We spray large show pieces and one-off parts in a booth, and want the painter at a desk outside the mist.
For this we need a remotely operated painting robot: a wheeled base with one arm that carries a spray gun, and a camera head on a mast.

1. We will build 20 a year in a small robot workshop with sheet-metal, machining and printing equipment. There is no money for injection or die-casting tools, and two fitters build each robot by hand. It is a premium product: reliability comes before cost.
2. The base must stay within 1,050 mm long and 700 mm wide, and the whole robot under 140 kg.
3. It must drive ahead and sideways and turn on the spot, at 0.9 m/s or more. It crosses sills of 5 mm. All wheels must stay loaded where one stands 15 mm out of the plane of the others.
4. The arm carries 5 kg at the tool face, which must reach at least 800 mm from the shoulder axis, with the gun at any angle. Tool face: ISO 9409-1-50-4-M6.
5. It holds a gravity-feed hand gun, fed by the booth's hose at 2 bar. The gun must open or shut within 0.15 s while moving, and return to the same place after cleaning.
6. The operator needs a stereo view from at least 1,050 mm above the floor, turning 80 degrees to each side.
7. It runs four hours on a charge, and charges at a dock without being plugged in by hand.
8. There must be a stop button on each side, and a wireless stop that doesn't depend on the video link. The arm must not fall when power fails.
9. We use water-based paint only; there is no explosive zone. Mist must stay out of the electronics, and intake filters must change without removing the body covers.
10. We repair it ourselves, so every arm joint must come apart in our workshop.

The designer's answer:

**Four wheels that all have to push**

Sideways travel rules out two driven wheels with castors. Four steered wheels would do it, but they need eight drives. Four mecanum wheels need four, so I take those and accept their rollers.

Each wheel is 254 mm across, with twelve rollers at 45 degrees on a 108 mm radius. A roller's tread covers 2 × atan(31.8/108) = 33 degrees, and the pitch is 30, so contact passes from one to the next without a gap. Ten of these rollers would leave one. The saw-toothed side plates stay about 6 mm inside the tread, which sets the sill height. Each tyre is moulded onto a grooved aluminium core. With 960 a year, a small mould pays.

A bought 48 V servo with a 30 to 1 planetary gear gives 0.64 × 30 × 0.9 = 17 N m at 80 rpm, or 1.06 m/s. Speeding up at 1 m/s² takes 105 × 1 × 0.127 / 4 = 3.3 N m per wheel. The wheel's load goes into two ball bearings in a turned block, not into the gearbox.

On a stiff frame one wheel would lift, and a mecanum base then loses its steering. Springs at each wheel would let the robot lean as the arm moves. Instead I hang the rear axle on one 10 mm pivot bolt and lock the front one. Stop pins of 10 mm in 17 mm holes, 100 mm from the pivot, allow 2 degrees each way: 526 × tan 2° = 18 mm across the track.

This makes the support a triangle, with the rear pivot as its point. The arm therefore belongs at the locked axle. Its axis is 230 mm ahead of the middle, where the triangle is still 240 mm wide to each side. Had I locked the rear axle, it would be 23 mm there.

I check tipping with 84 kg of robot besides the arm, taken at the middle. Stretched ahead with 5 kg, arm and load tip with about 11 kg m, against 84 × 0.28 = 24. Stretched sideways they tip with about 7, against 84 × 0.119 = 10. That stands, but with the arm out the base must brake and turn gently. A safety lock must therefore keep the wheels still unless the arm is folded. Which poses count as folded, and how the arm's controller tells the wheel drivers over two channels, has still to be worked out.

**Low battery, stiff frame**

The 14 kg pack is 500 mm long and lies across the chassis between the axles. It slides out sideways behind a pod. The hull is one folded channel of 2.5 mm steel, closed by welded panels. Two bent rails of 4 mm aluminium carry the arm plate and mast above the electronics. At 20 a year, laser and press brake suit all of this. It asks for straight bends, and for clinch nuts at most of the screws in thin sheet.

The top shell and flanks are vacuum formed from ABS, since they are large and curved. Chin, tail, mast cladding and head parts are printed in nylon powder, which needs no tool.

**Six joints, drawn in two sizes**

Any gun angle means six axes. With links of 425 and 392 mm and wrist offsets of 100 and 100, the tool face gets 817 + 141 = 958 mm from the shoulder.

Planetary gears with 5 arcminutes of play would shift the gun 958 × 0.00145 = 1.4 mm at each reversal. I choose hollow strain wave units of 100 to 1, which leave the axis free for wires. Each carries its output on its own crossed roller bearing.

A frameless motor gives the large joints 1.7 × 100 × 0.75 = 128 N m without end, and the small ones 0.25 × 100 × 0.75 = 19.

- **Base:** its axis is vertical, so on a level floor it only accelerates the arm.
- **Shoulder:** the payload alone asks 49 × 0.958 = 47 N m. With the arm's weight I estimate 125. The reducer is rated at 67, bears 108 on average and 150 at peak.
- **Elbow:** the payload takes 49 × 0.53 = 26 N m. Forearm and wrists, about 5.9 kg, add less than 28. That is under 67.
- **Wrist 1:** an estimated 9 N m, against 7.8 rated, 11 on average and 28 at peak.
- **Wrists 2 and 3:** the payload takes at most 49 × 0.1 = 5 N m with its centre at the tool face. The 1.7 kg of wrist and flange add less than 2, so the sum stays under 7.8.

So full reach with 5 kg is a pose to pass through. The gun with holder and full cup weighs about 2.1 kg; with it the shoulder needs about 98 N m, and more as its centre lies beyond the tool face. That is too near the average limit of 108 to count on. The next reducer size would cure this, but make every large joint heavier, so only the shoulder must get it, in a larger housing and with a stronger motor, since 128 N m barely tops the estimated 125.

When power fails, a sprung pin catches a star wheel on the motor shaft. A rigid star would send the motor's momentum through the reducer, so it is nipped between bronze linings. With 230 N and friction of 0.12 to 0.24, the large clutch slips at 2 × 230 × 0.12 × 0.025 × 100 = 138 N m, up to 277. That lies above the load, but a spring 3% too strong would pass the reducer's momentary 284, so base and elbow must get a weaker one. At the shoulder only 138 − 125 = 13 N m is left to stop a moving arm, so its clutch spring must grow with the reducer; the new force has to be worked out, with an arm speed at which so hard a stop can't tip the robot.

The housings are sand-cast in A356 and machined. A barrel with a branch wastes much metal when cut from solid, and a die is ruled out. Shafts, flanges and collars are turned.

For repair, the output's encoder ring sits on a hub that unscrews from the cable tube. The rear bearing's outer ring is held by a compound that lets go under a press.

**Eyes and trigger**

A camera on the arm would swing with every stroke. I put a stereo module on a mast behind the arm, on a folding neck with tilt and pan. Three bus servos rated at 0.8 N m drive it; the neck needs an estimated 0.75. That is close for a guess, so the head must be weighed before release, and a stronger servo chosen if it asks for more. Without power it settles on a rubber buffer.

The gun's grip is clamped in a milled cradle, whose notch takes the finger rest and so sets its place. A 24 V linear actuator pulls the trigger through 16 mm at 160 mm/s, which takes 0.1 s.

**Mist, wires and stops**

Two fans draw air through foam mats under the tail and keep the bay above room pressure. The air leaves under the chin and at two side scoops, through foam meant to keep mist out while the fans stand still. A mat laid straight on the chin's slots would leave the air only their 16 × 124 = 1,990 mm² and choke the fans, so a duct under them widens to 300 × 26 = 7,800 mm² and holds the mat. At an estimated 10 l/s, 100 W warm it by 100 / (0.010 × 1,200) = 8 K. The intake mats change from below, behind screwed grilles; the chin's is pressed into its duct and pulled out by hand.

Looms are tied along the rails. The CAN wires would lie bare at one of the right rail's tie slots, so they run along it in a sleeve. Four fine-stranded, twisted wires run from board to board through the hollow joints and take the twist as slack.

Two buttons and a separate radio stop trip a safety relay. It halts the arm and the wheels at once and drops the contactor 0.5 s later.

**Building it**

Weld the chassis, hang the axles, then fit wheels, electronics, frame and looms. Tail, nose, shell and head follow. Arm joints are built on the bench and coupled from the foot outward with radial screws. Flanks, deck cover, door and battery go on last and come off first, with arm and head in place.

**Against the brief**

None of the changes still asked for here is in the model; they all hold up its release, and so do the buyer's answers on reach and on a stop button at the nose.

1. Volume and tools: met with patterns, forming tools and a small mould. Not costed.
2. Size: met, 917 × 626 mm over screw heads. Mass: 105 kg by budget; adding up the pieces gives nearer 119, still under 140. To be weighed.
3. Driving: met on paper, with 1.06 m/s, 6 mm sills and 18 mm across the track. The rocking is to be tested.
4. Tool face: met, with four M6 on a 50 mm circle, a 63 mm spigot, a 31.5 mm recess and a 6 mm pin hole. Reach: 958 mm with the gun pointing obliquely outward, but with the tool face looking straight back at the shoulder axis only √(817² − 100²) − 100 = 711 mm, so 800 at any angle is missed. Links 100 mm longer in all would give √(917² − 100²) − 100 = 812, and must come unless the buyer accepts 711. They load the shoulder and tip the robot more, so both sums must then be done again. 5 kg at full reach: met in passing only, not for steady work.
5. Gun: 0.1 s at full speed leaves 0.05 s to start and stop against the trigger's spring. Whether that is enough has to be worked out from the actuator's data; the gun's return to place is to be tested. The booth's hose hangs free from the gun's inlet, as the arm has no guide for it; one must be drawn that keeps it off the wheels.
6. View: met, about 1,196 mm with the neck at its lowest and the head level, and 90 degrees each way. How late picture and commands arrive through the booth's wall must be measured before release.
7. Running time: met on paper. With 30 Ah, only a new pack would last, for 48 × 30 / 350 = 4.1 h, so it holds 40 Ah: worn to 80%, that still gives 48 × 40 × 0.8 / 350 = 4.4 h. Its 104 cells of 5 Ah and 70 g make up 7.3 of its 14 kg. The 350 W is an estimate, though, and must be measured before the pack is ordered. Two bumper contacts do the charging; the dock itself is still to be designed.
8. Stops and brakes: met in layout, to be tested, but the shoulder's brake is too weak as drawn. Both buttons are near the rear, with none in front; the buyer must be asked whether the nose needs one.
9. Mist: changing the intake filters is met, but not shown is whether their 6 mm of open foam holds mist back, so its grade must be chosen and tested. The slots under the chin have their own mat, changed from below; the scoops' own pads are reached only from inside the shell. On each side of the chin's foot, though, a gap of about 43 × 23 = 990 mm² stays open between nose and hull. Together the two are as large as the slots and let mist in past the mat, so the foot must be widened to the flanks. The cable holes in neck base and camera case are open too, and need seals; the head link, which holds two servos, is open below and needs a cover. Airflow to be tested with the chin's mat in place.
10. Repair: met in layout; the bonded bearing's release is to be tested.

Other weak spots remain. Nothing stops the robot for a person by itself, so it works under its operator's eye. A reset at the robot's tail could start it with someone out of sight, so the radio stop comes with a station that is fixed outside, with the whole booth in view. It carries the reset, and switches on the booth's doors trip the radio stop through it. Its key bypasses the switches while the robot drives through a door, with the operator beside it holding the radio stop's enabling switch. The arm joints have no hard stops, so the arm's controller must safely limit each to one turn either way, or the wires inside are torn.

design.py (build123d, millimetres) builds the pieces and their assembly, and ends with product, the parts list, where each made piece names the folder of its shop programs. Its other words: bodies: what moves as one, the first standing still; joins: how the copies of a body hold; joints: a tree, each at 0 in the pose drawn; stops: copies that meet at the end of a range; couples: gears, screws, belts and cables; followers: pushed along until they touch; rolls: how it runs on the floor; order: each copy with the way it comes from, and how far; show: about six seconds of the product at work; along: threaded on before the wire is fixed; yearly: how many are made in a year; spec: the ratings, loads, sizes and flows of such a product; drives: what moves each axis; tools: tool points with their payload; harnesses: wires and cables with their ends, holds and runs, cut to length. Part 1 of 5:

FILE: design.py
"""Remotely operated painting robot: a mecanum base, a six-axis arm with a spray gun, and a stereo head on a mast."""
import functools
import math
from types import SimpleNamespace as Sizes

from build123d import *

# The nose points to -y; the robot's left is +x.

ALU_BEND = 1.5  # inside radius, in thicknesses, of bends in 5052-H32 sheet over 3 thick, to EN 485-2

# ---- Wheels and axles
WHEELBASE, TRACK, WHEEL_R = 560, 526, 127
ROLLER = Sizes(count=12, circle=108, skew=45, d=38, end_d=28.7, length=90, span=95, hole=5.3, m=5, screw=12, thread=10)
CORE = Sizes(d=20, bore=14, root=18, groove=8, grooves=(-24, 0, 24), bearing="688", fit=0.01, axle=10, axle_fit=0.006, gap=1, spacer=0.8)
WHEEL_PLATE = Sizes(t=4, inner=43, tab=6.5, tab_foot=10, relief=4, hole=68.3, circle=84, screws=6)
HUB = Sizes(d=100, waist=74, flange=10, spigot=68, room=60, floor=-12, seat=32, recess=50, bore=20)
KEY = Sizes(w=6, length=25, sunk=3.5, rise=2.8, hub_at=10, gear_at=-101)  # DIN 6885
WHEEL_SHAFT = Sizes(inner=-117, gear_d=18, collar=29, collar_end=-60, m=8, thread=20)
BEARINGS = {"688": (8, 10.6, 16, 5), "6004": (20, 27, 42, 12), "6005": (25, 32, 47, 12), "6805": (25, 28.8, 37, 7), "6809": (45, 49.2, 58, 7)}  # bore, race, outside, width
SEAT_FIT = 0.01  # k5 under each inner ring
BLOCK = Sizes(foot=-85, flange=10, d=84, boss=56, end=-14, lip=36, circle=70, inner_bearing=-81.5, outer_bearing=-29, shim=(37, 0.5))
END_WASHER = Sizes(d=32, t=4)
GEARMOTOR = Sizes(head=62, head_length=58, motor=60, length=161, leads=-218, lead_pitch=30)
CRADLE = Sizes(t=4, half=40, top=44, low=-32, end=6, window=(64, 30), side_window=(48, 32), side_x=52, rock=2, stop_x=100, lock_x=150)
BAR = Sizes(t=4, gap=2, top=172, foot=30, eye=10.2, stop_d=17, spacer=24, access=18, pan_x=120, pan_y=19, window=(52, 36))
BUSH = Sizes(bore=10, d=12, length=7, flange=18, flange_t=1, fit=0.04, shim=0.9)
PIVOT_BOLT = Sizes(d=9.97, length=100, m=8, thread=13, head=16, head_h=7, hole=8.1)  # ISO 7379
STOP_PIN = Sizes(**{**vars(PIVOT_BOLT), "length": 10})
WELD_NUT = Sizes(flats=14, height=6.5)  # DIN 929

# ---- Chassis
HULL = Sizes(t=2.5, half=200, low=88, top=315, front=-395, rear=362, slot=66, slot_top=168)
WHEEL_HOLES, BATTERY_HOLE = Sizes(x=50, y=(-280, 258)), (0, 72)
DECK_HOLES = {11: [BATTERY_HOLE] + [(k * WHEEL_HOLES.x, y) for y in WHEEL_HOLES.y for k in (-1, 1)], 5: [(0, y) for y in WHEEL_HOLES.y]}  # by the bore of their grommets
GROMMET, POD_GROMMET = Sizes(hole=40, bore=34, d=46, lip=2), Sizes(hole=20, bore=15, d=25, lip=2, y=117)
TRAY = Sizes(half=98, floor=104, top=190, length=480, play=0.5, window=(124, 46), window_x=(-150, 0, 150), window_z=150)
GLIDE, GUIDE = Sizes(width=20, t=2, y=70, play=3), Sizes(t=2, half=19, leg=14, length=2 * (HULL.half - HULL.t - TRAY.play), tab=24)
BAY_KEY = Sizes(size=(16, 12), t=8, x=228, y=36, groove=(476, 15), depth=7)
BATTERY = Sizes(length=500, width=194, height=116, bay=(36, 44, 42), inlet=13)
POD = Sizes(half=135, low=98, top=242, out=270, t=2.5, bevel=(14, 20), screw_y=120, screw_z=(128, 226), lug=(17, 24))
PAD = Sizes(size=(100, 70), t=8, squeeze=2.4, stop=(180, 84))
PAN = Sizes(t=2, half=170, inner=-170, outer=76)
BUMPER = Sizes(half=190, face=138, depth=33, height=112, t=3, radius=4, front_z=150, rear_z=176, screws=(120, 38), window=(100, 90), lug=(30, 27))
LUG = Sizes(gap=0.5, access=11)  # pods and bumpers bear on their lugs alone, and are screwed on through holes in their faces
CONTACT = Sizes(size=(80, 22), t=5, gap=2, heights=(30, -18), pitch=56)
CARRIER = Sizes(size=(116, 80), t=6, z=6, screws=(102, 64))
TERMINAL = Sizes(x=12, window=(42, 12), washer=(4.1, 7, 1.2))
DEPTH_CAMERA = Sizes(size=(96, 26), depth=22, z=248, screws=45, socket=36, window=(18, 12), foot=(60, 44, 20))

# ---- Frame
RAIL = Sizes(t=4, x=150, foot=180, head=116, top=500, front=-335, rear=345, foot_x=168, head_x=128,
             foot_y=(-310, -160, -10, 110, 320), windows=(-250, -110, 30, 170), window=(100, 60), window_z=384)
ARM_PLATE = Sizes(size=(300, 190), t=15, way=50, tie=7, tie_x=7, tie_y=84, screw_y=(-70, 0, 70))
MAST_PLATE = Sizes(t=10, front=255, shoulder=345, rear=420, half=150, neck=50, screw_y=(272, 328), way=40, tie_y=290)
BOW = Sizes(t=2.5, under=3.1, width=50, leg=128, stations=(-85, 190), hole=112, pitch=26, screw_x=133)
FAN = Sizes(size=80, depth=25, pitch=71.5, hole=76, x=72, y=417)
TIES = Sizes(z=430, lanes=4, pitch=14, stations=(-290, -160, -25, 105, 245), slot=(10, 6))

# ---- Electrics. A socket is its kind and its place on the unit's top.
SOCKETS = {"RJ45": (12, 7, 13), "USB-A": (12.5, 5.2, 12), "USB-C": (12.5, 7, 7), "XT30": (10.7, 5.7, 6), "XT60": (16, 8.7, 7), "JST VH 2": (8.4, 9, 7),
           "JST VH 4": (16.3, 9, 7), "JST VH 5": (20.3, 9, 7), "JST XH 2": (7.8, 6.2, 5), "JST XH 3": (10.3, 6.2, 5), "JST XH 4": (12.8, 6.2, 5),
           "JST XH 6": (17.8, 6.2, 5), "SMA": (9, 9, 4), "JST EH 3": (10, 4.3, 4), "JST GH 5": (8, 4.7, 3)}
XT60 = Sizes(pin=3.5, pitch=7.2)
UNITS = {
    "Wheel driver": Sizes(size=(150, 60, 36), fins=True, at=[(0, -345, 0), (0, 322, 180)], sockets={
        "supply": ("XT30", 0, -16), "can": ("JST XH 3", 30, -16), "stop": ("JST XH 4", 56, -16), "motor a": ("JST VH 5", -22, 14), "motor b": ("JST VH 5", 22, 14),
        "encoder a": ("JST XH 4", -54, 14), "encoder b": ("JST XH 4", 54, 14)}),
    "Arm controller": Sizes(size=(200, 140, 80), fins=True, at=[(0, -178, 0)], sockets={
        "supply": ("XT30", 70, 30), "lan": ("RJ45", -50, 30), "arm": ("JST VH 4", 0, -52), "stop": ("JST XH 4", 10, 40)}),
    "Computer": Sizes(size=(140, 104, 48), fins=True, at=[(-38, 176, 0)], sockets={
        "supply": ("JST VH 2", -50, -36), "arm": ("RJ45", 48, -36), "router": ("RJ45", 20, -4), "scanner": ("RJ45", -44, 34),
        "depth": ("USB-A", 10, -36), "can": ("JST XH 3", 52, 36), "head": ("JST XH 2", 26, 36), "stereo": ("USB-A", 0, 36)}),
    "Router": Sizes(size=(84, 56, 30), fins=False, at=[(94, 178, 90)], sockets={
        "supply": ("JST XH 2", -30, 0), "lan": ("RJ45", -6, 0), "aerial": ("SMA", 26, 0), "left stub": ("SMA", 32, -18), "right stub": ("SMA", 32, 18)}),
    "Safety relay": Sizes(size=(64, 44, 70), fins=False, at=[(78, 76, 0)], sockets={
        "supply": ("JST XH 3", -14, -14), "arm": ("JST XH 4", 14, -14), "front": ("JST XH 4", 14, 0), "mirror": ("JST XH 2", -20, 0), "stops": ("JST XH 6", 12, 14),
        "rear": ("JST XH 4", -14, 14)}),
    "Radio stop": Sizes(size=(64, 40, 36), fins=False, at=[(112, 286, 90)], sockets={"supply": ("JST VH 2", -18, 0), "contacts": ("JST XH 6", 14, -6)}),
    "Contactor": Sizes(size=(48, 44, 56), fins=False, at=[(-76, 76, 0)], sockets={"main": ("XT60", 0, 8), "coil": ("JST XH 2", 12, -12), "mirror": ("JST XH 2", -12, -12)}),
}
EAR = Sizes(width=12, t=3, inset=8)
POWER_BOARD = Sizes(size=(200, 120), y=-28, stand=10, holes=[(x, y) for x in (-94, 0, 94) for y in (-54, 0, 54)], plugs={
    "battery": (20, 44), "contactor": (-22, 44), "arm": (78, -44), "front drives": (78, -28), "rear drives": (78, 14), "radio stop": (86, 34), "computer": (-46, 50),
    "relay": (30, 16), "coil": (-68, 52), "router": (14, 16), "left fan": (78, -10), "right fan": (-88, 28), "head lights": (28, -50),
    "left tail light": (28, -8), "right tail light": (-88, 16), "head": (-12, 16)})
POWER_REFS = {name: f"J{k}" for k, name in enumerate(POWER_BOARD.plugs, 1)}
LIGHT_BOARD = Sizes(size=(44, 20), pitch=36)
BOARD_T = 1.6

# ---- Skin
CREASE = Sizes(x=276, z=437)
DECK = Sizes(y=-230, z=537, slope=5.6)
SHELL = Sizes(wall=3, lean=2, radii=(8, 70, 28), brow=6, hatch=(236, 330), hatch_y=50, mast_hole=(84, 104), hole=6.5, bond=0.15)
# Stations: y, top of the belt, shoulder x, shoulder z, half the deck's width, deck height (None on the deck's plane)
BONNET = [(-445, 453, 243, 484, 198, 504), (-400, 453, 244, 491, 197, 515), (-350, 454, 245, 497, 196, 524), (-290, 456, 245, 502, 195, None),
          (-230, 459, 244, 506, 195, None), (-150, 463, 243, 511, 195, None), (-70, 467, 241, 516, 195, None), (10, 472, 239, 521, 195, None),
          (88, 476, 237, 526, 195, None)]
HAUNCH = [(124, 478, 256, 543, 196, None), (185, 479, 255, 546, 196, None), (245, 480, 254, 549, 195, None), (310, 480, 252, 550, 193, 589),
          (390, 480, 249, 549, 190, 591), (475, 480, 245, 544, 186, 586)]
COVER = Sizes(t=3, half=(158, 172), ends=(-16, 474), corner=36)
SCOOP = Sizes(x=(203, 270), low=497, apron=6, lip=3, proud=3, window=(40, 22), window_x=234, slot=5, slots=(-13, -6, 1, 8))
FILTER = Sizes(duct=(36, 18), wall=1.7, low=484, t=10, nip=1, mat=(116, 84), mat_t=6)
PLENUM = Sizes(size=(108, 76), height=14, recess=4.5, play=0.6, boss=10)
GRILLE = Sizes(size=(128, 108), t=2, screws=(100, 97), slot=8, pitch=11, slots=10)
RISER_SEAL = Sizes(bore=151.4, d=170, t=10)
TAIL_LAMP = Sizes(x=(204, 282), y=(296, 358), low=486, proud=3, window=(22, 50), window_x=226, seat=518)
NOSE = Sizes(y=-432, radius=1300, t=3)
CHIN = Sizes(top=402, top_x=165, side_x=222, side_z=345, lap=9, wall=3, bond=0.1, jut=((315, 8), (335, 14), (402, 4)), foot=180, foot_t=4, screw_x=(102, 130), screw_y=-384, turn=45)
VENT = Sizes(slot=(6, 22), x=range(14, 99, 12), y=-412)
CHIN_DUCT = Sizes(size=(304, 30), room=(300, 26), y=-413, height=22)
HEADLAMP = Sizes(line=[(98, 412), (166, 412), (180, 424), (206, 484)], width=17, flange=4, seat=(150, -404, 422))
SKIRT = Sizes(wall=3, flange_t=3.2, knee=(259, 372), foot=228, draft=5, low=288, joggle=(432, 436), lip=(271.8, 442), screw_y=range(-355, 326, 136), screw_z=298, hole=5,
              hatch=(150, 34), hatch_y=(-275, -25, 225), sunk=3, ramp=35, rim=(-396, -391), proud=2, notch=(-390, 355, 321, 429), corner=4, spare=12)
TAIL = Sizes(wing=362, side=150, end=468, cove=45, corner=18, wall=3, low=395, opening=(112, 424, 552), foot_t=4, screw_x=(102, 130), screw_y=349,
             switch_y=428, stop_z=462, button_z=520)
SHELF = Sizes(t=7, x=(88, 196), y=(320, 404), rib_x=150, rib=45, screw_x=(100, 140), screw_y=332, hole=6.6, washer=(5.3, 10, 1))
DOOR = Sizes(size=(260, 162), t=2, z=488, screws=(121, 66))
STOP = Sizes(hole=16.2, thread=16, collar=22, deep=28, head=30, rise=27)
BUTTON = Sizes(hole=22.3, thread=22, collar=29, deep=34)
SCANNER = Sizes(x=-236, y=406, z=282, d=78, body=56, height=76, circle=50, bracket_t=4, root=(-190, -110), way=(-60, 284))
AERIAL = Sizes(x=110, y=(-385, -250), d=7, feet=(-345, -290))
STUB = Sizes(x=118, y=448, z=588.6, lean=4.4, foot=18, d=9, height=22, tape=(62, 340))

# ---- Mast and head
MAST = Sizes(y=378, tube=60, wall=3, top=1075, cap=(70, 92), cap_t=8, way=24, way_x=-14, skin=2.5, seam=955, strip=(48, 634, 1020), foot_screw=(68, 596), backing=(152, 80, 8))
# Stations: z, half the width, depth in front of the tube's middle, depth behind it
MAST_ROWS = [(584, 78, 88, 78), (597, 75, 85, 75), (603, 67, 79, 67), (610, 62, 76, 61), (619, 60, 74, 57), (630, 59, 73, 55),
             (955, 57, 68, 55), (1025, 57, 68, 55), (1047, 65, 70, 69), (1061, 65, 69, 73), (1075, 55, 61, 74)]
NECK = Sizes(y=354, z=1105, length=125, rise=27, swing=(15, 65), half=56, gap=2, rail=8, sunk=3, eye=22, end=15, pocket=(86, 20, 6), lane=-6, camera_lane=-22,
             web=(57, 86, -22, -13), screws=[(-14, -13), (-24, 58), (24, 58)])
NECK_BASE = Sizes(half=32, foot=38, front=-33, rear=46, top=20, wall=4, hub=32, plug_room=(3, 23), tie_x=-1.5, bridge=(-19, 14))
BUFFER = Sizes(d=10, tip=8.4, t=3, x=12, reach=68, post=14)
HEAD = Sizes(round=20, front=-91, top=27, chin=-12, pan=-72, wall=2, plug_room=(16, 46), way=(-34, -2))
SERVO = Sizes(width=28.5, short=11.25, long=35.25, depth=34, horn=21, horn_t=4, circle=15, holes=(-4, -28))
IDLER_BOLT = Sizes(d=4.97, length=8, m=4, thread=8, head=9, head_h=4, eye=5)
CAMERA = Sizes(size=(130, 56), depth=38, wall=2.5, eyes=63, lens=24, board=(92, 30), screw_x=54)

# ---- Arm
ARM = Sizes(y=-230, z=545, shoulder=162.5, offset=138, upper=425, elbow=131, fore=392.2, wrist_1=126.3, wrist_2=99.7, wrist_3=99.6)
POSE = (-14, 13, -110, 5, 1, 12)  # J1 to J6, from the arm standing straight up
CAP_SLANT, SEAM, RATIO, GASKET_T, GASKET_GAP, GLUE_LINE = 14, 0.5, 100, 1, 0.8, 0.03
# A joint lies along z
LARGE = Sizes(
    name="Large", d=120, nose=63.5, branch=74.5, branch_d=116, blend=4, land=114, band=13, band_t=3, spigot=104, play=0.1, radial_m=5, radial_at=6.5, radial_length=12,
    rim=48, top=74, crown=12, nose_bore=115.5, skirt=8, pocket=(74, 11, 51), room=111, floor=31, wells=range(75, 166, 15), well=(9, 101, 52),
    gear="hollow unit 25", face=-57.5, seat=-36.5, gear_end=-9, input=-3, gear_flange=115, gear_flange_t=9, gear_circle=102, gear_screws=12, gear_d=90, gear_m=4, gear_length=16,
    out_d=76, out_circle=57, out_length=12, web=7, dish=88, input_d=42, input_circle=35.5, input_m=3, input_hole=3.2, input_head="Cap", input_length=50, bore=29, shaft=35, tube=(19, 22), tube_m=21,
    stator=85, stack=16, coil=5.5, air=63, rotor=51, shoulder=13.5, wall=20, bearing="6809",
    star=34, star_t=2.5, spring=(0.5, 6, 2.9), star_r=(30, 39.5), pin_r=37, ring=(69, 85), out_ring=(26, 44.5), pole=2, tracks=4,
    post_r=48, post_m=3, stand=20, upper_post=12, board_r=53, board_flat=43, cap_length=12)
SMALL = Sizes(
    name="Small", d=79, nose=51.7, branch=48, branch_d=75, blend=2.5, land=73, band=8, band_t=2.5, spigot=66, play=0.06, radial_m=3, radial_at=4.2, radial_length=10,
    rim=33, top=56, crown=9, nose_bore=74.5, skirt=7, pocket=(53, 6, 30), room=73.5, floor=22.5, wells=range(80, 161, 20), well=(7, 64.5, 41),
    gear="hollow unit 14", face=-52.7, seat=-33.7, gear_end=-7.7, input=-1.2, gear_flange=74, gear_flange_t=7, gear_circle=64, gear_screws=8, gear_d=54, gear_m=3, gear_length=16,
    out_d=45, out_circle=34, out_length=10, web=6, dish=52, input_d=27, input_circle=19.5, input_m=2.5, input_hole=2.7, input_head="Countersunk", input_length=40, bore=14, shaft=18, tube=(10, 12.5), tube_m=12,
    stator=50, stack=8, coil=4, air=35, rotor=28, shoulder=9, wall=14, bearing="6805",
    star=26, star_t=2, spring=(0.35, 4, 3.88), star_r=(20, 27.3), pin_r=25.5, ring=(40, 56), out_ring=(15, 30), pole=1.28, tracks=3.6,
    post_r=31.2, post_m=2.5, stand=16, upper_post=10, board_r=34.5, board_flat=27.5, cap_length=8)
RATINGS = {"Large": {"rated": 67, "peak": 150}, "Small": {"rated": 7.8, "peak": 28}}  # N m; the reducers bear 108 and 11 on average, 284 and 54 for a moment
LONG_BRANCH = ARM.wrist_1 - SMALL.nose
JOINT = Sizes(radial_screws=6, shaft_screws=3, posts=3, star_arms=6, cord=2, pilot=2, lip=0.8, relief=1.5, lead_way=7, lead_in=0.4, bond_fit=0.03)
ENCODER = Sizes(t=1.5, chip=0.9, air=0.4, motor_pairs=64, output_pairs=32, flange=1.5, brim=6.5, pitch=0.5, relief=(0.7, 1), pin=1.5)  # two-track nonius discs
REDUCER = Sizes(proud=1, gap=0.9, input_threads=6, input_depth=6)
ANCHOR = Sizes(wall=1, flange=1, post=(2, 3), gap=2, height=7, tie=4.5)
TIE_MOUNT = Sizes(size=12.5, base=1, height=3.5, slot=(3, 1.4), y=11, below=11)
SOLENOID = Sizes(d=11, length=11, pin=3, stroke=3, angle=32, gap=1)
CLUTCH = Sizes(disc=2.5, play=0.3, band=3.5, turns=3, squeeze=1.8, lining=1, lining_width=5)
FOOT = Sizes(d=149, flange=15, circle=132, hole=8.5, pin=8, pin_r=64, pin_depth=10, flute=17, neck=119, hollow=112, hollow_h=76)
RISER = Sizes(d=154, bore=100)
UPPER_TUBE = Sizes(d=86, end=85, wall=3, collar=40, lap=28, sleeve=92, flare=112)
FORE_TUBE = Sizes(d=74, end=73, wall=3, collar=30, lap=22, sleeve=80, flare=74)
ROOT_TUBE = Sizes(**{**vars(FORE_TUBE), "collar": 34, "flare": 95})
ROOT = Sizes(name="Forearm", d=108, branch_d=94, land=91, band=11, band_t=2, spigot=82, play=0.08, radial_m=4, radial_at=5, radial_length=12, dish=68)  # the forearm's coupling to the elbow
ELBOW = Sizes(top=51, crown=85, shoulder=42, reach=69, wall=5.5, mouth=100, lip=19, way=78, blend=4)
TOOL = Sizes(d=76, spigot=63, spigot_h=6.5, recess=31.5, deep=6.2, circle=50, m=6, thread=8, pin=6, floor=14, socket_z=26)  # ISO 9409-1-50-4-M6
OUTLET = Sizes(m=10, pitch=0.75, tail=12, flange=13, flange_t=3, seat=14)  # M8 panel socket, IEC 61076-2-104
TOOL_BOARD = Sizes(d=64, circle=57, ledge=3, well=50, tie=(0, -8), tie_pitch=7)

# ---- Gun: z leaves the tool face, x points to the cup
ADAPTER = Sizes(t=12, tang=41, nip=1, bolts=[(-12, 22), (12, 22)])
GUN = Sizes(width=22, barrel=100, tip=176, pivot=(124, 98), grip_angle=13, cup_foot=(116, 120), cup_angle=25, trigger=(16, 100), pull=9, knobs=[(98, 46), (117, 46)], nozzle=146, inlet=(-30.5, 40))
GRIP = Sizes(back=[(-25.5, 28, 4), (62, 47, 20)], front=[(82, 79, 10), (14, 63.5, 6), (2, 72, 4), (-12, 57.5, 6), (-31.5, 53, 4)])  # with the finger rest
CUP_LID = Sizes(ring=84, t=2, z=(191, 197), ribs=6)
HOLDER = Sizes(rear=-36, front=36, clamp_front=24, z=(12.5, 83), corners=(16, 6, 6, 30), edge=4, floor=6, play=0.3, clamp=10, bolts=[(-20, 65), (9, 74)], thread=12, head=10, sunk=(12, 4))
PUSHER = Sizes(x=22, middle=(6, 54), size=(48, 48), corner=6, t=22, rod=10, guide=32, stroke=16, pin=(5, 40), bolts=[(-10, 38), (22, 38)], sunk=7.5)

# ---- Screws
PITCH = {2.5: 0.45, 3: 0.5, 4: 0.7, 5: 0.8, 6: 1, 8: 1.25, 10: 1.5}
CLEAR = {2.5: 2.9, 3: 3.4, 4: 4.5, 5: 5.5, 6: 6.6, 8: 9}
CAP_HEAD = {2.5: 4.5, 3: 5.5, 4: 7, 5: 8.5, 6: 10, 8: 13}
CLINCH = {4: (5.4, 7.9, 2), 5: (6.4, 8.7, 2), 6: (8.7, 11, 4)}  # hole, body, height
TAPPING = Sizes(d=2.9, head=5.5, head_h=2.4, pilot=2.3)


# ======== Features that the pieces share
ADD, CUT, KEEP = Mode.ADD, Mode.SUBTRACT, Mode.INTERSECT
X, Y, Z = Vector(1, 0, 0), Vector(0, 1, 0), Vector(0, 0, 1)
HERE = Location()
FLIP = Rot(180, 0, 0)
SIDES = (1, -1)


def tan(degrees):
    return math.tan(math.radians(degrees))


def seat(x, y, z, out=Z, across=None):
    """A place whose z points out of the work."""
    return Plane((x, y, z), x_dir=across if across is not None else Y if abs(out.X) > 0.9 else X, z_dir=out).location


def bolt_circle(d, count, z=0, start=0):
    return [Rot(0, 0, start + k * 360 / count) * Pos(d / 2, 0, z) for k in range(count)]


def round_about(d, count, z, start=0):
    """Places on a cylinder that look outward."""
    return [p * Rot(0, 90, 0) for p in bolt_circle(d, count, z, start)]


def flipped(places):
    return [p * FLIP for p in places]


def lifted(places, by):
    return [p * Pos(0, 0, by) for p in places]


def within(frame, places):
    return [frame * p for p in places]


def outline(points, plane=Plane.XY):
    """A sketch through corners (u, v) or rounded corners (u, v, radius)."""
    corners, edges = [], []
    for before, corner, after in zip(points[-1:] + points[:-1], points, points[1:] + points[:1]):
        at, radius = Vector(*corner[:2]), corner[2] if len(corner) > 2 else 0
        back, on = (Vector(*before[:2]) - at).normalized(), (Vector(*after[:2]) - at).normalized()
        half = math.radians(back.get_angle(on)) / 2
        corners.append([at + back * radius / math.tan(half), at + (back + on).normalized() * (radius / math.sin(half) - radius), at + on * radius / math.tan(half)] if radius else [at])
    for corner, after in zip(corners, corners[1:] + corners[:1]):
        if len(corner) == 3:
            edges.append(Edge.make_three_point_arc(*corner))
        if (after[0] - corner[-1]).length > 1e-6:
            edges.append(Edge.make_line(corner[-1], after[0]))
    return plane * Face(Wire(edges))


def rect(w, h, radius=0, u=0, v=0):
    return [(u + a * w / 2, v + b * h / 2, radius) for a, b in ((-1, -1), (1, -1), (1, 1), (-1, 1))]


def both_sides(points):
    return points + [(-p[0], *p[1:]) for p in reversed(points)]


def beside(points, by):
    """An open line of corners, moved to its left; rounded corners stay concentric."""
    ways = [(Vector(*b[:2]) - Vector(*a[:2])).normalized() for a, b in zip(points, points[1:])]
    moved = []
    for p, before, after in zip(points, ways[:1] + ways, ways + ways[-1:]):
        at = Vector(*p[:2]) + Z.cross(before + after) * by / (1 + before.dot(after))
        moved.append((at.X, at.Y, p[2] - by * math.copysign(1, before.cross(after).Z) if len(p) > 2 and p[2] else 0))
    return moved


def strip(points, t, radius=None):
    """The section of a sheet bent along this middle line, left side first; the inside radius is one thickness unless it is given."""
    line = [points[0], *((u, v, (radius or t) + t / 2) for u, v in points[1:-1]), points[-1]]
    return beside(line, t / 2) + beside(line, -t / 2)[::-1]


def along_z(points, low, high, mode=ADD, at=(HERE,)):
    extrude([p * outline(points, Plane.XY.offset(low)) for p in at], high - low, dir=Plane(at[0]).z_dir, mode=mode)


def along_x(points, low, high, mode=ADD):
    """Extrudes corners (y, z)."""
    extrude(outline(points, Plane.YZ.offset(low)), high - low, dir=X, mode=mode)


def along_y(points, low, high, mode=ADD):
    """Extrudes corners (x, z)."""
    extrude(outline(points, Plane.XZ.offset(-low)), high - low, dir=Y, mode=mode)


def block(x0, x1, y0, y1, z0, z1, mode=ADD):
    along_z([(x0, y0), (x1, y0), (x1, y1), (x0, y1)], z0, z1, mode)


def turned(profile, mode=ADD, at=(HERE,)):
    """Revolves corners (radius, z) about the z of each place."""
    solid = Solid.revolve(outline(profile, Plane.XZ), 360, Axis.Z)
    add([p * solid for p in at], mode=mode)


def rod(d, low, high, mode=ADD, at=(HERE,)):
    add([p * Solid.make_cylinder(d / 2, high - low, Plane.XY.offset(low)) for p in at], mode=mode)


def ring(bore, d, low, high, mode=ADD, at=(HERE,)):
    turned([(bore / 2, low), (d / 2, low), (d / 2, high), (bore / 2, high)], mode, at)


def drilled(places, d, depth):
    rod(d, -depth, 0, CUT, places)


def blind(places, d, depth):
    """A hole that ends in the drill's point."""
    turned([(0, 0), (d / 2, 0), (d / 2, -depth), (0, -depth - 0.3 * d)], CUT, places)


def tapped(places, m, depth):
    """A blind thread, with the tap drill's run-out under it."""
    core, end = (m - PITCH[m]) / 2, -depth - 2 * PITCH[m]
    turned([(0, 0), (m / 2, 0), (m / 2, -depth), (core, -depth), (core, end), (0, end)], CUT, places)


def clinched(places, m, t):
    """Holes for self-clinching nuts."""
    drilled(places, CLINCH[m][0], t)


def countersunk(places, m, depth, above=0.5):
    """A hole for an ISO 10642 screw."""
    head, hole = 1.12 * m, CLEAR[m] / 2
    turned([(0, above), (head + above, above), (hole, hole - head), (hole, -depth), (0, -depth)], CUT, places)


def chamfered(profile):
    """A turned profile whose corners (radius, z, chamfer) are broken."""
    points = []
    for before, p, after in zip(profile[-1:] + profile[:-1], profile, profile[1:] + profile[:1]):
        at = Vector(*p[:2])
        points += [at + (Vector(*q[:2]) - at).normalized() * p[2] for q in (before, after)] if len(p) > 2 else [at]
    return [(round(p.X, 3), round(p.Y, 3)) for p in points]


def hexagon(flats):
    return [(p.position.X, p.position.Y) for p in bolt_circle(flats / math.cos(math.pi / 6), 6, start=30)]


def socket(kind, place):
    w, h, depth = SOCKETS[kind]
    along_z(rect(w, h), -depth, 0, CUT, [place])
    if kind == "XT60":
        rod(XT60.pin, -depth, -0.5, ADD, within(place, bolt_circle(XT60.pitch, 2)))


def other_hand(piece, about=Plane.YZ):
    with BuildPart() as twin:
        add(piece.mirror(about))
    return twin.part


# ======== Standard parts
def make_screw(standard, m, length):
    with BuildPart() as screw:
        shank = [(0, -length), (0.4 * m, -length), (m / 2, 0.1 * m - length)]
        if standard == "ISO4762":
            head = [(m / 2, 0), (CAP_HEAD[m] / 2, 0), (CAP_HEAD[m] / 2, m), (0, m)]
        elif standard == "ISO7380":
            r = min(0.95 * m, 5.25)
            head = [(m / 2, 0), (r, 0), (r, 0.1 * m), (0.75 * r, 0.38 * m), (0.42 * r, 0.55 * m), (0, 0.55 * m)]
        elif standard == "ISO10642":
            head = [(m / 2, -0.62 * m), (1.12 * m, 0), (0, 0)]
        else:
            head = [(m / 2, 0), (TAPPING.head / 2, 0), (TAPPING.head / 2, 1.4), (1.8, TAPPING.head_h), (0, TAPPING.head_h)]
        turned(shank + head)
        along_z(hexagon(0.6 * m), head[-1][1] - 0.4 * m, head[-1][1], CUT)
    return screw.part


def make_shoulder_bolt(s):
    with BuildPart() as bolt:
        rod(s.head, 0, s.head_h)
        rod(s.d, -s.length, 0)
        rod(s.m, -s.length - s.thread, -s.length)
        along_z(hexagon(s.d / 2), s.head_h / 2, s.head_h, CUT)
    return bolt.part


def make_pivot_nut():
    with BuildPart() as nut:
        along_z(hexagon(WELD_NUT.flats), 0, WELD_NUT.height)
        rod(PIVOT_BOLT.m, 0, WELD_NUT.height, CUT)
    return nut.part


def make_clinch_nut(m):
    hole, d, height = CLINCH[m]
    with BuildPart() as nut:
        ring(m, d, 0, height)
        ring(m, hole, -0.9, 0)
    return nut.part


def make_plain_ring(bore, d, low, high):
    with BuildPart() as sleeve:
        ring(bore, d, low, high)
    return sleeve.part


def make_dowel(d, length):
    with BuildPart() as dowel:
        turned(chamfered([(0, 0), (d / 2, 0, 0.5), (d / 2, length, 0.5), (0, length)]))
    return dowel.part


def make_standoff(m, length):
    with BuildPart() as post:
        along_z(hexagon(2 * m - 0.5), 0, length)
        rod(m, -6, 0)
        rod(m, length - 7, length, CUT)
    return post.part


def make_inner_ring(size):
    bore, race, _, width = BEARINGS[size]
    return make_plain_ring(bore, race, 0, width)


def make_outer_ring(size):
    _, race, outside, width = BEARINGS[size]
    with BuildPart() as outer:
        ring(race + 0.1, outside, 0.3, width - 0.3)  # balls and seals
        ring((race + 2 * outside) / 3, outside, 0, width)
    return outer.part


# ======== Wheels and axles. A wheel's z points outward along its axle, and its x upward.
def roller_places(hand):
    return [p * Rot(-hand * ROLLER.skew, 0, 0) for p in bolt_circle(2 * ROLLER.circle, ROLLER.count)]


CORE_LENGTH = ROLLER.span - 2 * CORE.gap
ROLLER_SHOULDER = CORE_LENGTH / 2 - BEARINGS[CORE.bearing][3]
ROLLER_SCREWS = [end * Pos(0, 0, ROLLER.span / 2) for end in (HERE, FLIP)]
ROLLER_SPACERS = lifted(ROLLER_SCREWS, -CORE.gap)
CORE_GROOVES = [(CORE.root, z - CORE.groove / 2, z + CORE.groove / 2) for z in CORE.grooves]


def make_roller_tyre():
    """Antistatic rubber, cured on the blasted and primed core; its ribs take the thrust, and it drains the robot's charge to the floor."""
    half = ROLLER.length / 2
    with BuildPart() as tyre:
        with BuildSketch(Plane.XZ):
            with BuildLine():
                ThreePointArc((ROLLER.end_d / 2, -half), (ROLLER.d / 2, 0), (ROLLER.end_d / 2, half))
                Polyline((ROLLER.end_d / 2, half), (CORE.d / 2, half), (CORE.d / 2, -half), (ROLLER.end_d / 2, -half))
            make_face()
        revolve()
        for root, low, high in CORE_GROOVES:
            ring(root, CORE.d, low, high)
    return tyre.part


def roller_core_profile():
    half, shoulder, bearing = CORE_LENGTH / 2, ROLLER_SHOULDER, (BEARINGS[CORE.bearing][2] - CORE.fit) / 2
    end = [(CORE.d / 2, half, 0.3), (bearing, half, 0.3), (bearing, shoulder), (CORE.bore / 2, shoulder)]
    grooves = [p for root, low, high in CORE_GROOVES for p in ((CORE.d / 2, low), (root / 2, low), (root / 2, high), (CORE.d / 2, high))]
    return chamfered([*((r, -z, *c) for r, z, *c in end[::-1]), *grooves, *end])


def make_roller_core():
    with BuildPart() as core:
        turned(roller_core_profile())
    return core.part


def roller_axle_profile():
    """A bearing is pressed against each shoulder, and a screw draws each end against its tab."""
    half, journal = ROLLER.span / 2, (BEARINGS[CORE.bearing][0] + CORE.axle_fit) / 2
    end = [(CORE.axle / 2, ROLLER_SHOULDER), (journal, ROLLER_SHOULDER), (journal, half, 0.3), (0, half)]
    return chamfered([*((r, -z, *c) for r, z, *c in end[::-1]), *end])


def make_roller_axle():
    with BuildPart() as axle:
        turned(roller_axle_profile())
        tapped(ROLLER_SCREWS, ROLLER.m, ROLLER.thread)
    return axle.part


PLATE_SCREWS = bolt_circle(WHEEL_PLATE.circle, WHEEL_PLATE.screws, WHEEL_PLATE.inner + WHEEL_PLATE.t)


def make_wheel_plate_right():
    """A saw-toothed disc; each tooth ends in a tab that stands square to its roller, and clears a 6 mm sill."""
    s, lean = WHEEL_PLATE, math.sin(math.radians(ROLLER.skew))
    middle, eye = s.inner + s.t / 2, (ROLLER.span + s.t) / 2 * lean
    knee, inner, outer = 2 * eye - middle, ROLLER.circle - s.tab_foot, ROLLER.circle + s.tab
    foot, step = knee - 1.5 * s.t, math.radians(360 / ROLLER.count)
    root = foot + s.relief / 2
    heel = (outer * math.cos(step) - inner + s.relief) / math.sin(step)
    tooth = [(outer, heel), (outer, root), (inner, root), (inner, foot, s.relief / 2), (inner - s.relief, foot, s.relief / 2)]  # the relief ends round
    with BuildPart() as tab:
        along_x(strip([(root, middle), (knee, middle), (eye + s.tab * lean, eye - s.tab * lean)], s.t, ALU_BEND * s.t), inner, outer)
        fillet(tab.edges().filter_by(lambda e: abs(e.length - s.t) < 0.01).group_by(Axis.Y)[-1], s.tab - 2)
        rod(ROLLER.hole, 0, ROLLER.span, CUT, roller_places(1)[:1])
    with BuildPart() as plate:
        along_z([(*tuple((p * Pos(u, v)).position)[:2], *radius) for p in bolt_circle(0, ROLLER.count) for u, v, *radius in tooth], s.inner, s.inner + s.t)
        with PolarLocations(0, ROLLER.count):
            add(tab.part)
        rod(s.hole, s.inner, s.inner + s.t, CUT)
        drilled(PLATE_SCREWS, CLEAR[5], s.t)
    return plate.part


def make_wheel_plate_left():
    return other_hand(make_wheel_plate_right())


def wheel_hub_profile():
    s, face = HUB, WHEEL_PLATE.inner
    end, neck = face + WHEEL_PLATE.t, face - s.flange
    flank = [(s.spigot / 2, end, 0.5), (s.spigot / 2, face), (s.d / 2, face, 0.5), (s.d / 2, neck), (s.waist / 2, neck)]
    return chamfered([(s.room / 2, -end, 0.5), *((r, -z, *c) for r, z, *c in flank), *flank[::-1], (s.recess / 2, end, 1), (s.recess / 2, s.seat),
                      (s.bore / 2, s.seat), (s.bore / 2, s.floor, 0.5), (s.room / 2, s.floor)])


def make_wheel_hub():
    screws = lifted(PLATE_SCREWS, -WHEEL_PLATE.t)
    with BuildPart() as hub:
        turned(wheel_hub_profile())
        drilled(screws + within(FLIP, screws), 5, HUB.flange)
        block(0, HUB.bore / 2 + KEY.rise, -KEY.w / 2, KEY.w / 2, HUB.floor, HUB.seat, CUT)  # DIN 6885 keyway
    return hub.part


def wheel_shaft_profile():
    s, inner = WHEEL_SHAFT, BLOCK.inner_bearing
    big, small, width = BEARINGS["6005"][0] + SEAT_FIT, BEARINGS["6004"][0] + SEAT_FIT, BEARINGS["6005"][3]
    seat_end, stub = BLOCK.outer_bearing + BEARINGS["6004"][3], HUB.bore / 2 - 0.01
    return chamfered([(0, s.inner), (s.gear_d / 2 - 0.01, s.inner, 1), (s.gear_d / 2 - 0.01, inner), (big / 2, inner, 0.5), (big / 2, inner + width),
                      (s.collar / 2, inner + width), (s.collar / 2, s.collar_end), (big / 2, s.collar_end + 2), (big / 2, BLOCK.outer_bearing),
                      (small / 2, BLOCK.outer_bearing), (small / 2, seat_end), (stub, seat_end + 1), (stub, HUB.seat - 1, 1), (0, HUB.seat - 1)])


KEY_SEATS = [seat(HUB.bore / 2 - KEY.sunk, 0, KEY.hub_at, X), seat(WHEEL_SHAFT.gear_d / 2 - KEY.sunk, 0, KEY.gear_at, X)]


def make_wheel_shaft():
    with BuildPart() as shaft:
        turned(wheel_shaft_profile())
        along_z(rect(KEY.w, KEY.length, KEY.w / 2), 0, KEY.w, CUT, KEY_SEATS)
        tapped([Pos(0, 0, HUB.seat - 1)], WHEEL_SHAFT.m, WHEEL_SHAFT.thread)
    return shaft.part


def make_key():
    with BuildPart() as key:
        along_z(rect(KEY.w, KEY.length, KEY.w / 2), 0, KEY.w)
    return key.part


def hub_spacer_profile():
    low = BLOCK.outer_bearing + BEARINGS["6004"][3]
    return chamfered([(HUB.bore / 2 + 0.1, low), (13, low, 0.3), (13, HUB.floor, 0.3), (HUB.bore / 2 + 0.1, HUB.floor)])


def make_hub_spacer():
    with BuildPart() as spacer:
        turned(hub_spacer_profile())
    return spacer.part


def make_end_washer():
    return make_plain_ring(CLEAR[8], END_WASHER.d, 0, END_WASHER.t)


BLOCK_SCREWS = bolt_circle(BLOCK.circle, 4, BLOCK.foot + BLOCK.flange, 45)


def bearing_block_profile():
    s, (_, _, big, width), small = BLOCK, BEARINGS["6005"], BEARINGS["6004"][2]
    return chamfered([(big / 2, s.foot, 0.5), (s.d / 2, s.foot, 0.5), (s.d / 2, s.foot + s.flange, 0.5), (s.boss / 2, s.foot + s.flange), (s.boss / 2, s.end, 1),
                      (s.lip / 2, s.end), (s.lip / 2, s.outer_bearing + width), (small / 2, s.outer_bearing + width),
                      (small / 2, s.inner_bearing + width, 0.5), (big / 2, s.inner_bearing + width)])


def make_bearing_block():
    with BuildPart() as housing:
        turned(bearing_block_profile())
        drilled(BLOCK_SCREWS, CLEAR[5], BLOCK.flange)
    return housing.part


GEAR_FACE, GEAR_SPIGOT = BLOCK.foot - CRADLE.end, BLOCK.inner_bearing - BLOCK.shim[1]
GEAR_THREADS = bolt_circle(BLOCK.circle, 4, GEAR_FACE, 45)


def make_gearmotor_case():
    s = GEARMOTOR
    with BuildPart() as case:
        along_z(rect(s.head, s.head, 4), GEAR_FACE - s.head_length, GEAR_FACE)
        along_z(rect(s.motor, s.motor, 9), GEAR_FACE - s.length, GEAR_FACE - s.head_length)
        rod(BEARINGS["6005"][2] - 0.04, GEAR_FACE, GEAR_SPIGOT)
        rod(12, 0, 6, ADD, [seat(s.motor / 2, 0, s.leads + k * s.lead_pitch / 2, X) for k in SIDES])
        rod(41, GEAR_SPIGOT - 2, GEAR_SPIGOT, CUT)
        rod(32.1, WHEEL_SHAFT.inner - 3, GEAR_SPIGOT, CUT)
        drilled(GEAR_THREADS, 5, 12)
    return case.part


def make_gearmotor_output():
    with BuildPart() as quill:
        ring(WHEEL_SHAFT.gear_d, 32, WHEEL_SHAFT.inner - 3, GEAR_SPIGOT)
        ring(24, 33, GEAR_SPIGOT - 2, GEAR_SPIGOT, CUT)
        block(0, WHEEL_SHAFT.gear_d / 2 + KEY.rise, -KEY.w / 2, KEY.w / 2, WHEEL_SHAFT.inner - 3, GEAR_SPIGOT, CUT)
    return quill.part


CRADLE_HALF = TRACK / 2 + BLOCK.foot


def cradle_seats(side, *places):
    return [seat(x, side * (CRADLE.half + CRADLE.t), 0, Y * side) for x in places]


# Every axle fastener is driven from the robot's end: the front axle's from ahead, the rear axle's from behind.
PIVOT_SEATS = cradle_seats(1, 0) + cradle_seats(-1, 0)
STOP_SEATS, LOCK_SEATS = cradle_seats(1, -CRADLE.stop_x, CRADLE.stop_x), cradle_seats(-1, -CRADLE.lock_x, CRADLE.lock_x)


def make_axle_cradle():
    s = CRADLE
    with BuildPart() as cradle:
        along_x(strip(both_sides([(s.half + s.t / 2, s.low), (s.half + s.t / 2, s.top + s.t / 2)]), s.t), -CRADLE_HALF, CRADLE_HALF)
        along_z(rect(*s.window, 8), s.top, s.top + s.t, CUT, [Pos(k * (TRACK / 2 + GEARMOTOR.leads), 0) for k in SIDES])
        for k in SIDES:
            along_y(rect(*s.side_window, 12, k * s.side_x, (s.low + s.top) / 2), -s.half - s.t, s.half + s.t, CUT)
        drilled(PIVOT_SEATS, BUSH.d, s.t)
        drilled(STOP_SEATS + LOCK_SEATS, PIVOT_BOLT.hole, s.t)
    return cradle.part


def make_cradle_end():
    s = CRADLE
    with BuildPart() as plate:
        along_z([(s.low - 2, -s.half), (s.top, -s.half, s.t), (s.top, s.half, s.t), (s.low - 2, s.half)], GEAR_FACE, BLOCK.foot)
        rod(BEARINGS["6005"][2] + 0.5, GEAR_FACE, BLOCK.foot, CUT)
        drilled(lifted(GEAR_THREADS, s.end), CLEAR[5] + 0.3, s.end)
    return plate.part


BAR_Y = CRADLE.half + CRADLE.t + BAR.gap
PAN_SCREWS = [seat(k * BAR.pan_x, BAR_Y + BAR.pan_y, HULL.low - WHEEL_R, -Z) for k in SIDES]


def make_axle_bar():
    """An angle across the hull on each side of an axle. Pins in the wide holes limit the rear axle; screws in the narrow ones draw the front axle against its outer bar."""
    s, low = BAR, HULL.low - WHEEL_R
    with BuildPart() as bar:
        along_x(strip([(BAR_Y + s.t / 2, s.top - WHEEL_R), (BAR_Y + s.t / 2, low + s.t / 2), (BAR_Y + s.foot, low + s.t / 2)], s.t), HULL.t - HULL.half, HULL.half - HULL.t)
        for k in SIDES:
            along_y(rect(*s.window, 14, k * CRADLE.side_x, (low + s.top - WHEEL_R) / 2), BAR_Y, BAR_Y + s.t, CUT)
        drilled([seat(0, BAR_Y, 0, -Y)], s.eye, s.t)
        drilled([seat(k * CRADLE.stop_x, BAR_Y, 0, -Y) for k in SIDES], s.stop_d, s.t)
        drilled([seat(k * CRADLE.lock_x, BAR_Y, 0, -Y) for k in SIDES], CLEAR[PIVOT_BOLT.m], s.t)
        clinched(PAN_SCREWS, 5, s.t)
    return bar.part


def make_axle_bush():
    with BuildPart() as bush:
        ring(BUSH.bore, BUSH.flange, 0, BUSH.flange_t)
        ring(BUSH.bore, BUSH.d + BUSH.fit, BUSH.flange_t - BUSH.length, 0)
    return bush.part


def make_belly_pan():
    low = HULL.low - WHEEL_R
    with BuildPart() as pan:
        along_z(rect(2 * PAN.half, PAN.outer - PAN.inner, 8, 0, (PAN.outer + PAN.inner) / 2), low - PAN.t, low)
        drilled(lifted(PAN_SCREWS + within(Rot(0, 0, 180), PAN_SCREWS), PAN.t), CLEAR[5], PAN.t)
    return pan.part


# ======== Chassis
def unit_screws(s):
    w, d, _ = s.size
    return [Pos(k * (w + EAR.width) / 2, j * (d / 2 - EAR.inset), EAR.t) for k in SIDES for j in (SIDES if s.fins else (k,))]


def unit_places(s):
    return [Pos(x, y, HULL.top) * Rot(0, 0, turn) for x, y, turn in s.at]


UNIT_SCREWS = [p * q * Pos(0, 0, -EAR.t) for unit in UNITS.values() for p in unit_places(unit) for q in unit_screws(unit)]
SKIRT_SCREWS = [seat(k * HULL.half, y, SKIRT.screw_z, X * k) for k in SIDES for y in SKIRT.screw_y]
CHIN_SCREWS = [Pos(k * x, CHIN.screw_y, HULL.top) for k in SIDES for x in CHIN.screw_x]
TAIL_SCREWS = [Pos(k * x, TAIL.screw_y, HULL.top) for k in SIDES for x in TAIL.screw_x]
RAIL_SCREWS = [Pos(k * RAIL.foot_x, y, HULL.top) for k in SIDES for y in RAIL.foot_y]
POD_SCREWS = [seat(HULL.half, k * POD.screw_y, z, X) for k in SIDES for z in POD.screw_z]
BOARD_POSTS = [Pos(x, POWER_BOARD.y + y, HULL.top) for x, y in POWER_BOARD.holes]
BAY_FLOOR = TRAY.floor + HULL.t
BATTERY_TOP = BAY_FLOOR + GLIDE.t + BATTERY.height
BAY_TOP = BATTERY_TOP + GLIDE.play + GLIDE.t
POD_WAY = seat(HULL.half, POD_GROMMET.y, BATTERY_TOP - BATTERY.bay[2] / 2, X)
HULL_NUTS = {4: SKIRT_SCREWS + CHIN_SCREWS + TAIL_SCREWS + UNIT_SCREWS, 5: POD_SCREWS + within(Rot(0, 0, 180), POD_SCREWS), 6: RAIL_SCREWS}


def make_hull():
    s = HULL
    with BuildPart() as hull:
        along_y(strip(both_sides([(s.half - s.t / 2, s.low), (s.half - s.t / 2, s.top - s.t / 2)]), s.t), s.front, s.rear)
        for k in SIDES:  # the axles rise into these slots
            along_x(rect(s.slot, 2 * (s.slot_top - s.low), s.slot / 2, k * WHEELBASE / 2, s.low), -s.half, s.half, CUT)
        along_x(both_sides([(TRAY.half + s.t + TRAY.play, z) for z in (TRAY.floor, BAY_TOP)]), -s.half, s.half, CUT)
        along_x(rect(GUIDE.tab + TRAY.play, 2 * GUIDE.t, 0, 0, BAY_TOP), -s.half, s.half, CUT)  # these notches set the battery guide's height
        drilled([Pos(x, y, s.top) for holes in DECK_HOLES.values() for x, y in holes], GROMMET.hole, s.t)
        drilled([POD_WAY], POD_GROMMET.hole, s.t)
        drilled(BOARD_POSTS, 3, s.t)
        for m, places in HULL_NUTS.items():
            clinched(places, m, s.t)
    return hull.part


BUMPER_SCREWS = [seat(k * BUMPER.screws[0], HULL.t, j * BUMPER.screws[1], Y) for k in SIDES for j in SIDES]
DEPTH_SCREWS = [seat(k * DEPTH_CAMERA.screws / 2, HULL.t, DEPTH_CAMERA.z, Y) for k in SIDES]
BRACKET_SCREWS = [seat(x, HULL.rear, SCANNER.z - 32, Y) for x in (SCANNER.root[0] + 14, SCANNER.root[1] - 14)]
SCANNER_WAY = seat(SCANNER.way[0], HULL.rear, SCANNER.way[1], Y)
FRONT_END, REAR_END = Pos(0, HULL.front, 0), Pos(0, HULL.rear, 0) * Rot(0, 0, 180)


def driver_holes(*places):
    """A straight driver reaches the axles' screws through these."""
    drilled([seat(x, HULL.t, WHEEL_R, Y) for x in places], BAR.access, HULL.t)


def end_panel(bumper_z):
    """Closes the hull; its outer face lies on y = 0 and looks toward -y."""
    along_y(both_sides([(HULL.half - HULL.t, HULL.low), (HULL.half - HULL.t, HULL.top - HULL.t, HULL.t)]), 0, HULL.t)
    clinched(within(Pos(0, 0, bumper_z), BUMPER_SCREWS), 5, HULL.t)

def make_front_panel():
    with BuildPart() as panel:
        end_panel(BUMPER.front_z)
        along_y(rect(*BUMPER.window, 10, 0, BUMPER.front_z + 6), 0, HULL.t, CUT)
        along_y(rect(*DEPTH_CAMERA.window, 3, DEPTH_CAMERA.socket + 1, DEPTH_CAMERA.z), 0, HULL.t, CUT)
        drilled(DEPTH_SCREWS, CLEAR[3], HULL.t)
        driver_holes(-CRADLE.lock_x, CRADLE.lock_x)
    return panel.part


def make_rear_panel():
    with BuildPart() as panel:
        end_panel(BUMPER.rear_z)
        clinched(within(REAR_END.inverse(), BRACKET_SCREWS), 5, HULL.t)
        drilled([REAR_END.inverse() * SCANNER_WAY], GROMMET.hole, HULL.t)
        driver_holes(-CRADLE.stop_x, 0, CRADLE.stop_x)
    return panel.part


def make_battery_tray():
    half = TRAY.half + HULL.t / 2
    with BuildPart() as tray:
        along_x(strip(both_sides([(half, TRAY.top), (half, TRAY.floor + HULL.t / 2)]), HULL.t), -TRAY.length / 2, TRAY.length / 2)
        for x in TRAY.window_x:
            along_y(rect(*TRAY.window, 12, x, TRAY.window_z), -HULL.half, HULL.half, CUT)
    return tray.part


def make_battery_guide():
    """Keeps the pack level while it is drawn out. A tab at each end locates it in the hull's wall for welding."""
    s = GUIDE
    with BuildPart() as guide:
        along_x(strip(both_sides([(s.half, BAY_TOP + s.leg), (s.half, BAY_TOP + s.t / 2)]), s.t), -s.length / 2, s.length / 2)
        along_z(rect(2 * HULL.half, s.tab), BAY_TOP, BAY_TOP + s.t)
    return guide.part


def make_glide_strip(length):
    with BuildPart() as glide:
        along_z(rect(length, GLIDE.width), 0, GLIDE.t)
    return glide.part


def make_battery_key():
    """It runs in the pack's off-centre groove: turned round, the pack rides on it and strikes the hull; drawn out, the pack hooks on it until it is lifted off."""
    with BuildPart() as key:
        along_z(rect(*BAY_KEY.size, 3), 0, BAY_KEY.t)
    return key.part


BATTERY_SOCKET = seat(BATTERY.length / 2 - BATTERY.bay[0], (BATTERY.width - BATTERY.bay[1]) / 2, BATTERY.height - BATTERY.bay[2] / 2, X)
CHARGE_INLET = BATTERY_SOCKET * Pos(0, BATTERY.inlet)


def make_battery():
    s = BATTERY
    with BuildPart() as pack:
        along_x(rect(s.width, s.height, 8, 0, s.height / 2), -s.length / 2, s.length / 2)
        chamfer(pack.faces().filter_by(Axis.X).edges(), 3)
        along_z(rect(18, 90, 6), s.height - 14, s.height, CUT, [Pos(k * (s.length / 2 - 22), 0) for k in SIDES])  # grips
        along_z(rect(*BAY_KEY.groove, 3, 0, BAY_KEY.y), 0, BAY_KEY.depth, CUT)
        along_z(rect(*s.bay[1:]), 0, s.bay[0], CUT, [BATTERY_SOCKET])  # the plugs are pulled here once the left pod is off
        socket("XT60", BATTERY_SOCKET)
        socket("XT30", CHARGE_INLET)
    return pack.part


PAD_SEAT = seat(BATTERY.length / 2 + PAD.t - PAD.squeeze, 0, (POD.low + POD.top) / 2, -X)


def pod_section():
    s, wall = POD, HULL.half + LUG.gap
    low, top, out = s.low + s.t / 2, s.top - s.t / 2, s.out - s.t / 2
    return strip([(wall, low), (out - s.bevel[0], low), (out, low + s.bevel[1]), (out, top), (wall, top)], s.t)


def make_battery_pod():
    with BuildPart() as pod:
        along_y(pod_section(), -POD.half, POD.half)
        drilled(lifted(POD_SCREWS, POD.out - HULL.half), LUG.access, POD.t)
    return pod.part


def make_pod_end_right():
    """Welded into the pod's end, with two lugs for the screws."""
    s, (width, length) = POD, POD.lug
    y, root = s.half - s.t / 2, HULL.half + 3 * s.t
    with BuildPart() as end:
        along_y(pod_section()[:5], s.half - s.t, s.half)
        for z, high in zip(s.screw_z, (s.screw_z[0] + width / 2 + s.t, s.top)):
            block(HULL.half, root, 0, s.half, z - width / 2 - s.t, high, CUT)  # bend relief
            along_z(strip([(root, y), (HULL.half + s.t / 2, y), (HULL.half + s.t / 2, s.half - length)], s.t), z - width / 2, z + width / 2)
        rod(CLEAR[6], 0, s.t, CUT, POD_SCREWS[:2])
    return end.part


def make_pod_end_left():
    return other_hand(make_pod_end_right(), Plane.XZ)


def make_battery_stop():
    """A channel welded across the pod's face. It stiffens it, and its pad holds the pack in."""
    (x, _, z), (length, height), t = PAD_SEAT.position, PAD.stop, POD.t
    with BuildPart() as stop:
        along_y(strip([(u, z + v) for v, u in both_sides([((height - t) / 2, POD.out - t), ((height - t) / 2, x + t / 2)])], t), -length / 2, length / 2)
    return stop.part


def make_battery_pad():
    with BuildPart() as pad:
        along_z(rect(*PAD.size, 5), 0, PAD.t)
    return pad.part


CONTACT_SEATS = [seat(0, BUMPER.t - BUMPER.depth, z, -Y) for z in CONTACT.heights]
CONTACT_SCREWS = [Pos(k * CONTACT.pitch / 2, 0, CONTACT.t) for k in SIDES]
CONTACT_STUD = Pos(TERMINAL.x, 0) * FLIP
TERMINAL_SEATS = [p * CONTACT_STUD for p in CONTACT_SEATS]
CARRIER_SCREWS = [seat(x, BUMPER.t - BUMPER.depth, z, -Y) for x, z, _ in rect(*CARRIER.screws, 0, 0, CARRIER.z)]


def bumper_section():
    s = BUMPER
    return strip(both_sides([(-s.half, -s.t / 2 - LUG.gap), (-s.face, s.t / 2 - s.depth)]), s.t, s.radius)


def make_rear_bumper():
    s = BUMPER
    with BuildPart() as bumper:
        along_z(bumper_section(), -s.height / 2, s.height / 2)
        drilled(BUMPER_SCREWS, LUG.access, s.depth + HULL.t)
    return bumper.part


def make_front_bumper():
    with BuildPart() as bumper:
        add(make_rear_bumper())
        along_z(rect(*(side + 2 * CONTACT.gap for side in CONTACT.size), 3 + CONTACT.gap), 0, BUMPER.t, CUT, CONTACT_SEATS)
        countersunk(lifted(CARRIER_SCREWS, BUMPER.t), 3, BUMPER.t)
    return bumper.part


def make_bumper_rib():
    """One is welded into a bumper's top and one into its bottom, each with two lugs for the screws."""
    s, (width, length) = BUMPER, BUMPER.lug
    top, root = s.height / 2, -s.radius - 2 * s.t
    with BuildPart() as rib:
        along_z(bumper_section()[:4], top - s.t, top)
        block(2 * s.t - s.half, s.half - 2 * s.t, -s.depth, 0, 0, top, KEEP)
        for x in (-s.screws[0], s.screws[0]):
            along_z(rect(width + 2 * s.t, -2 * root, 0, x), 0, top, CUT)  # bend relief
            along_x(strip([(root, top - s.t / 2), (-s.t / 2, top - s.t / 2), (-s.t / 2, top - length)], s.t, s.radius), x - width / 2, x + width / 2)
        drilled(BUMPER_SCREWS, CLEAR[6], HULL.t + s.t)
    return rib.part
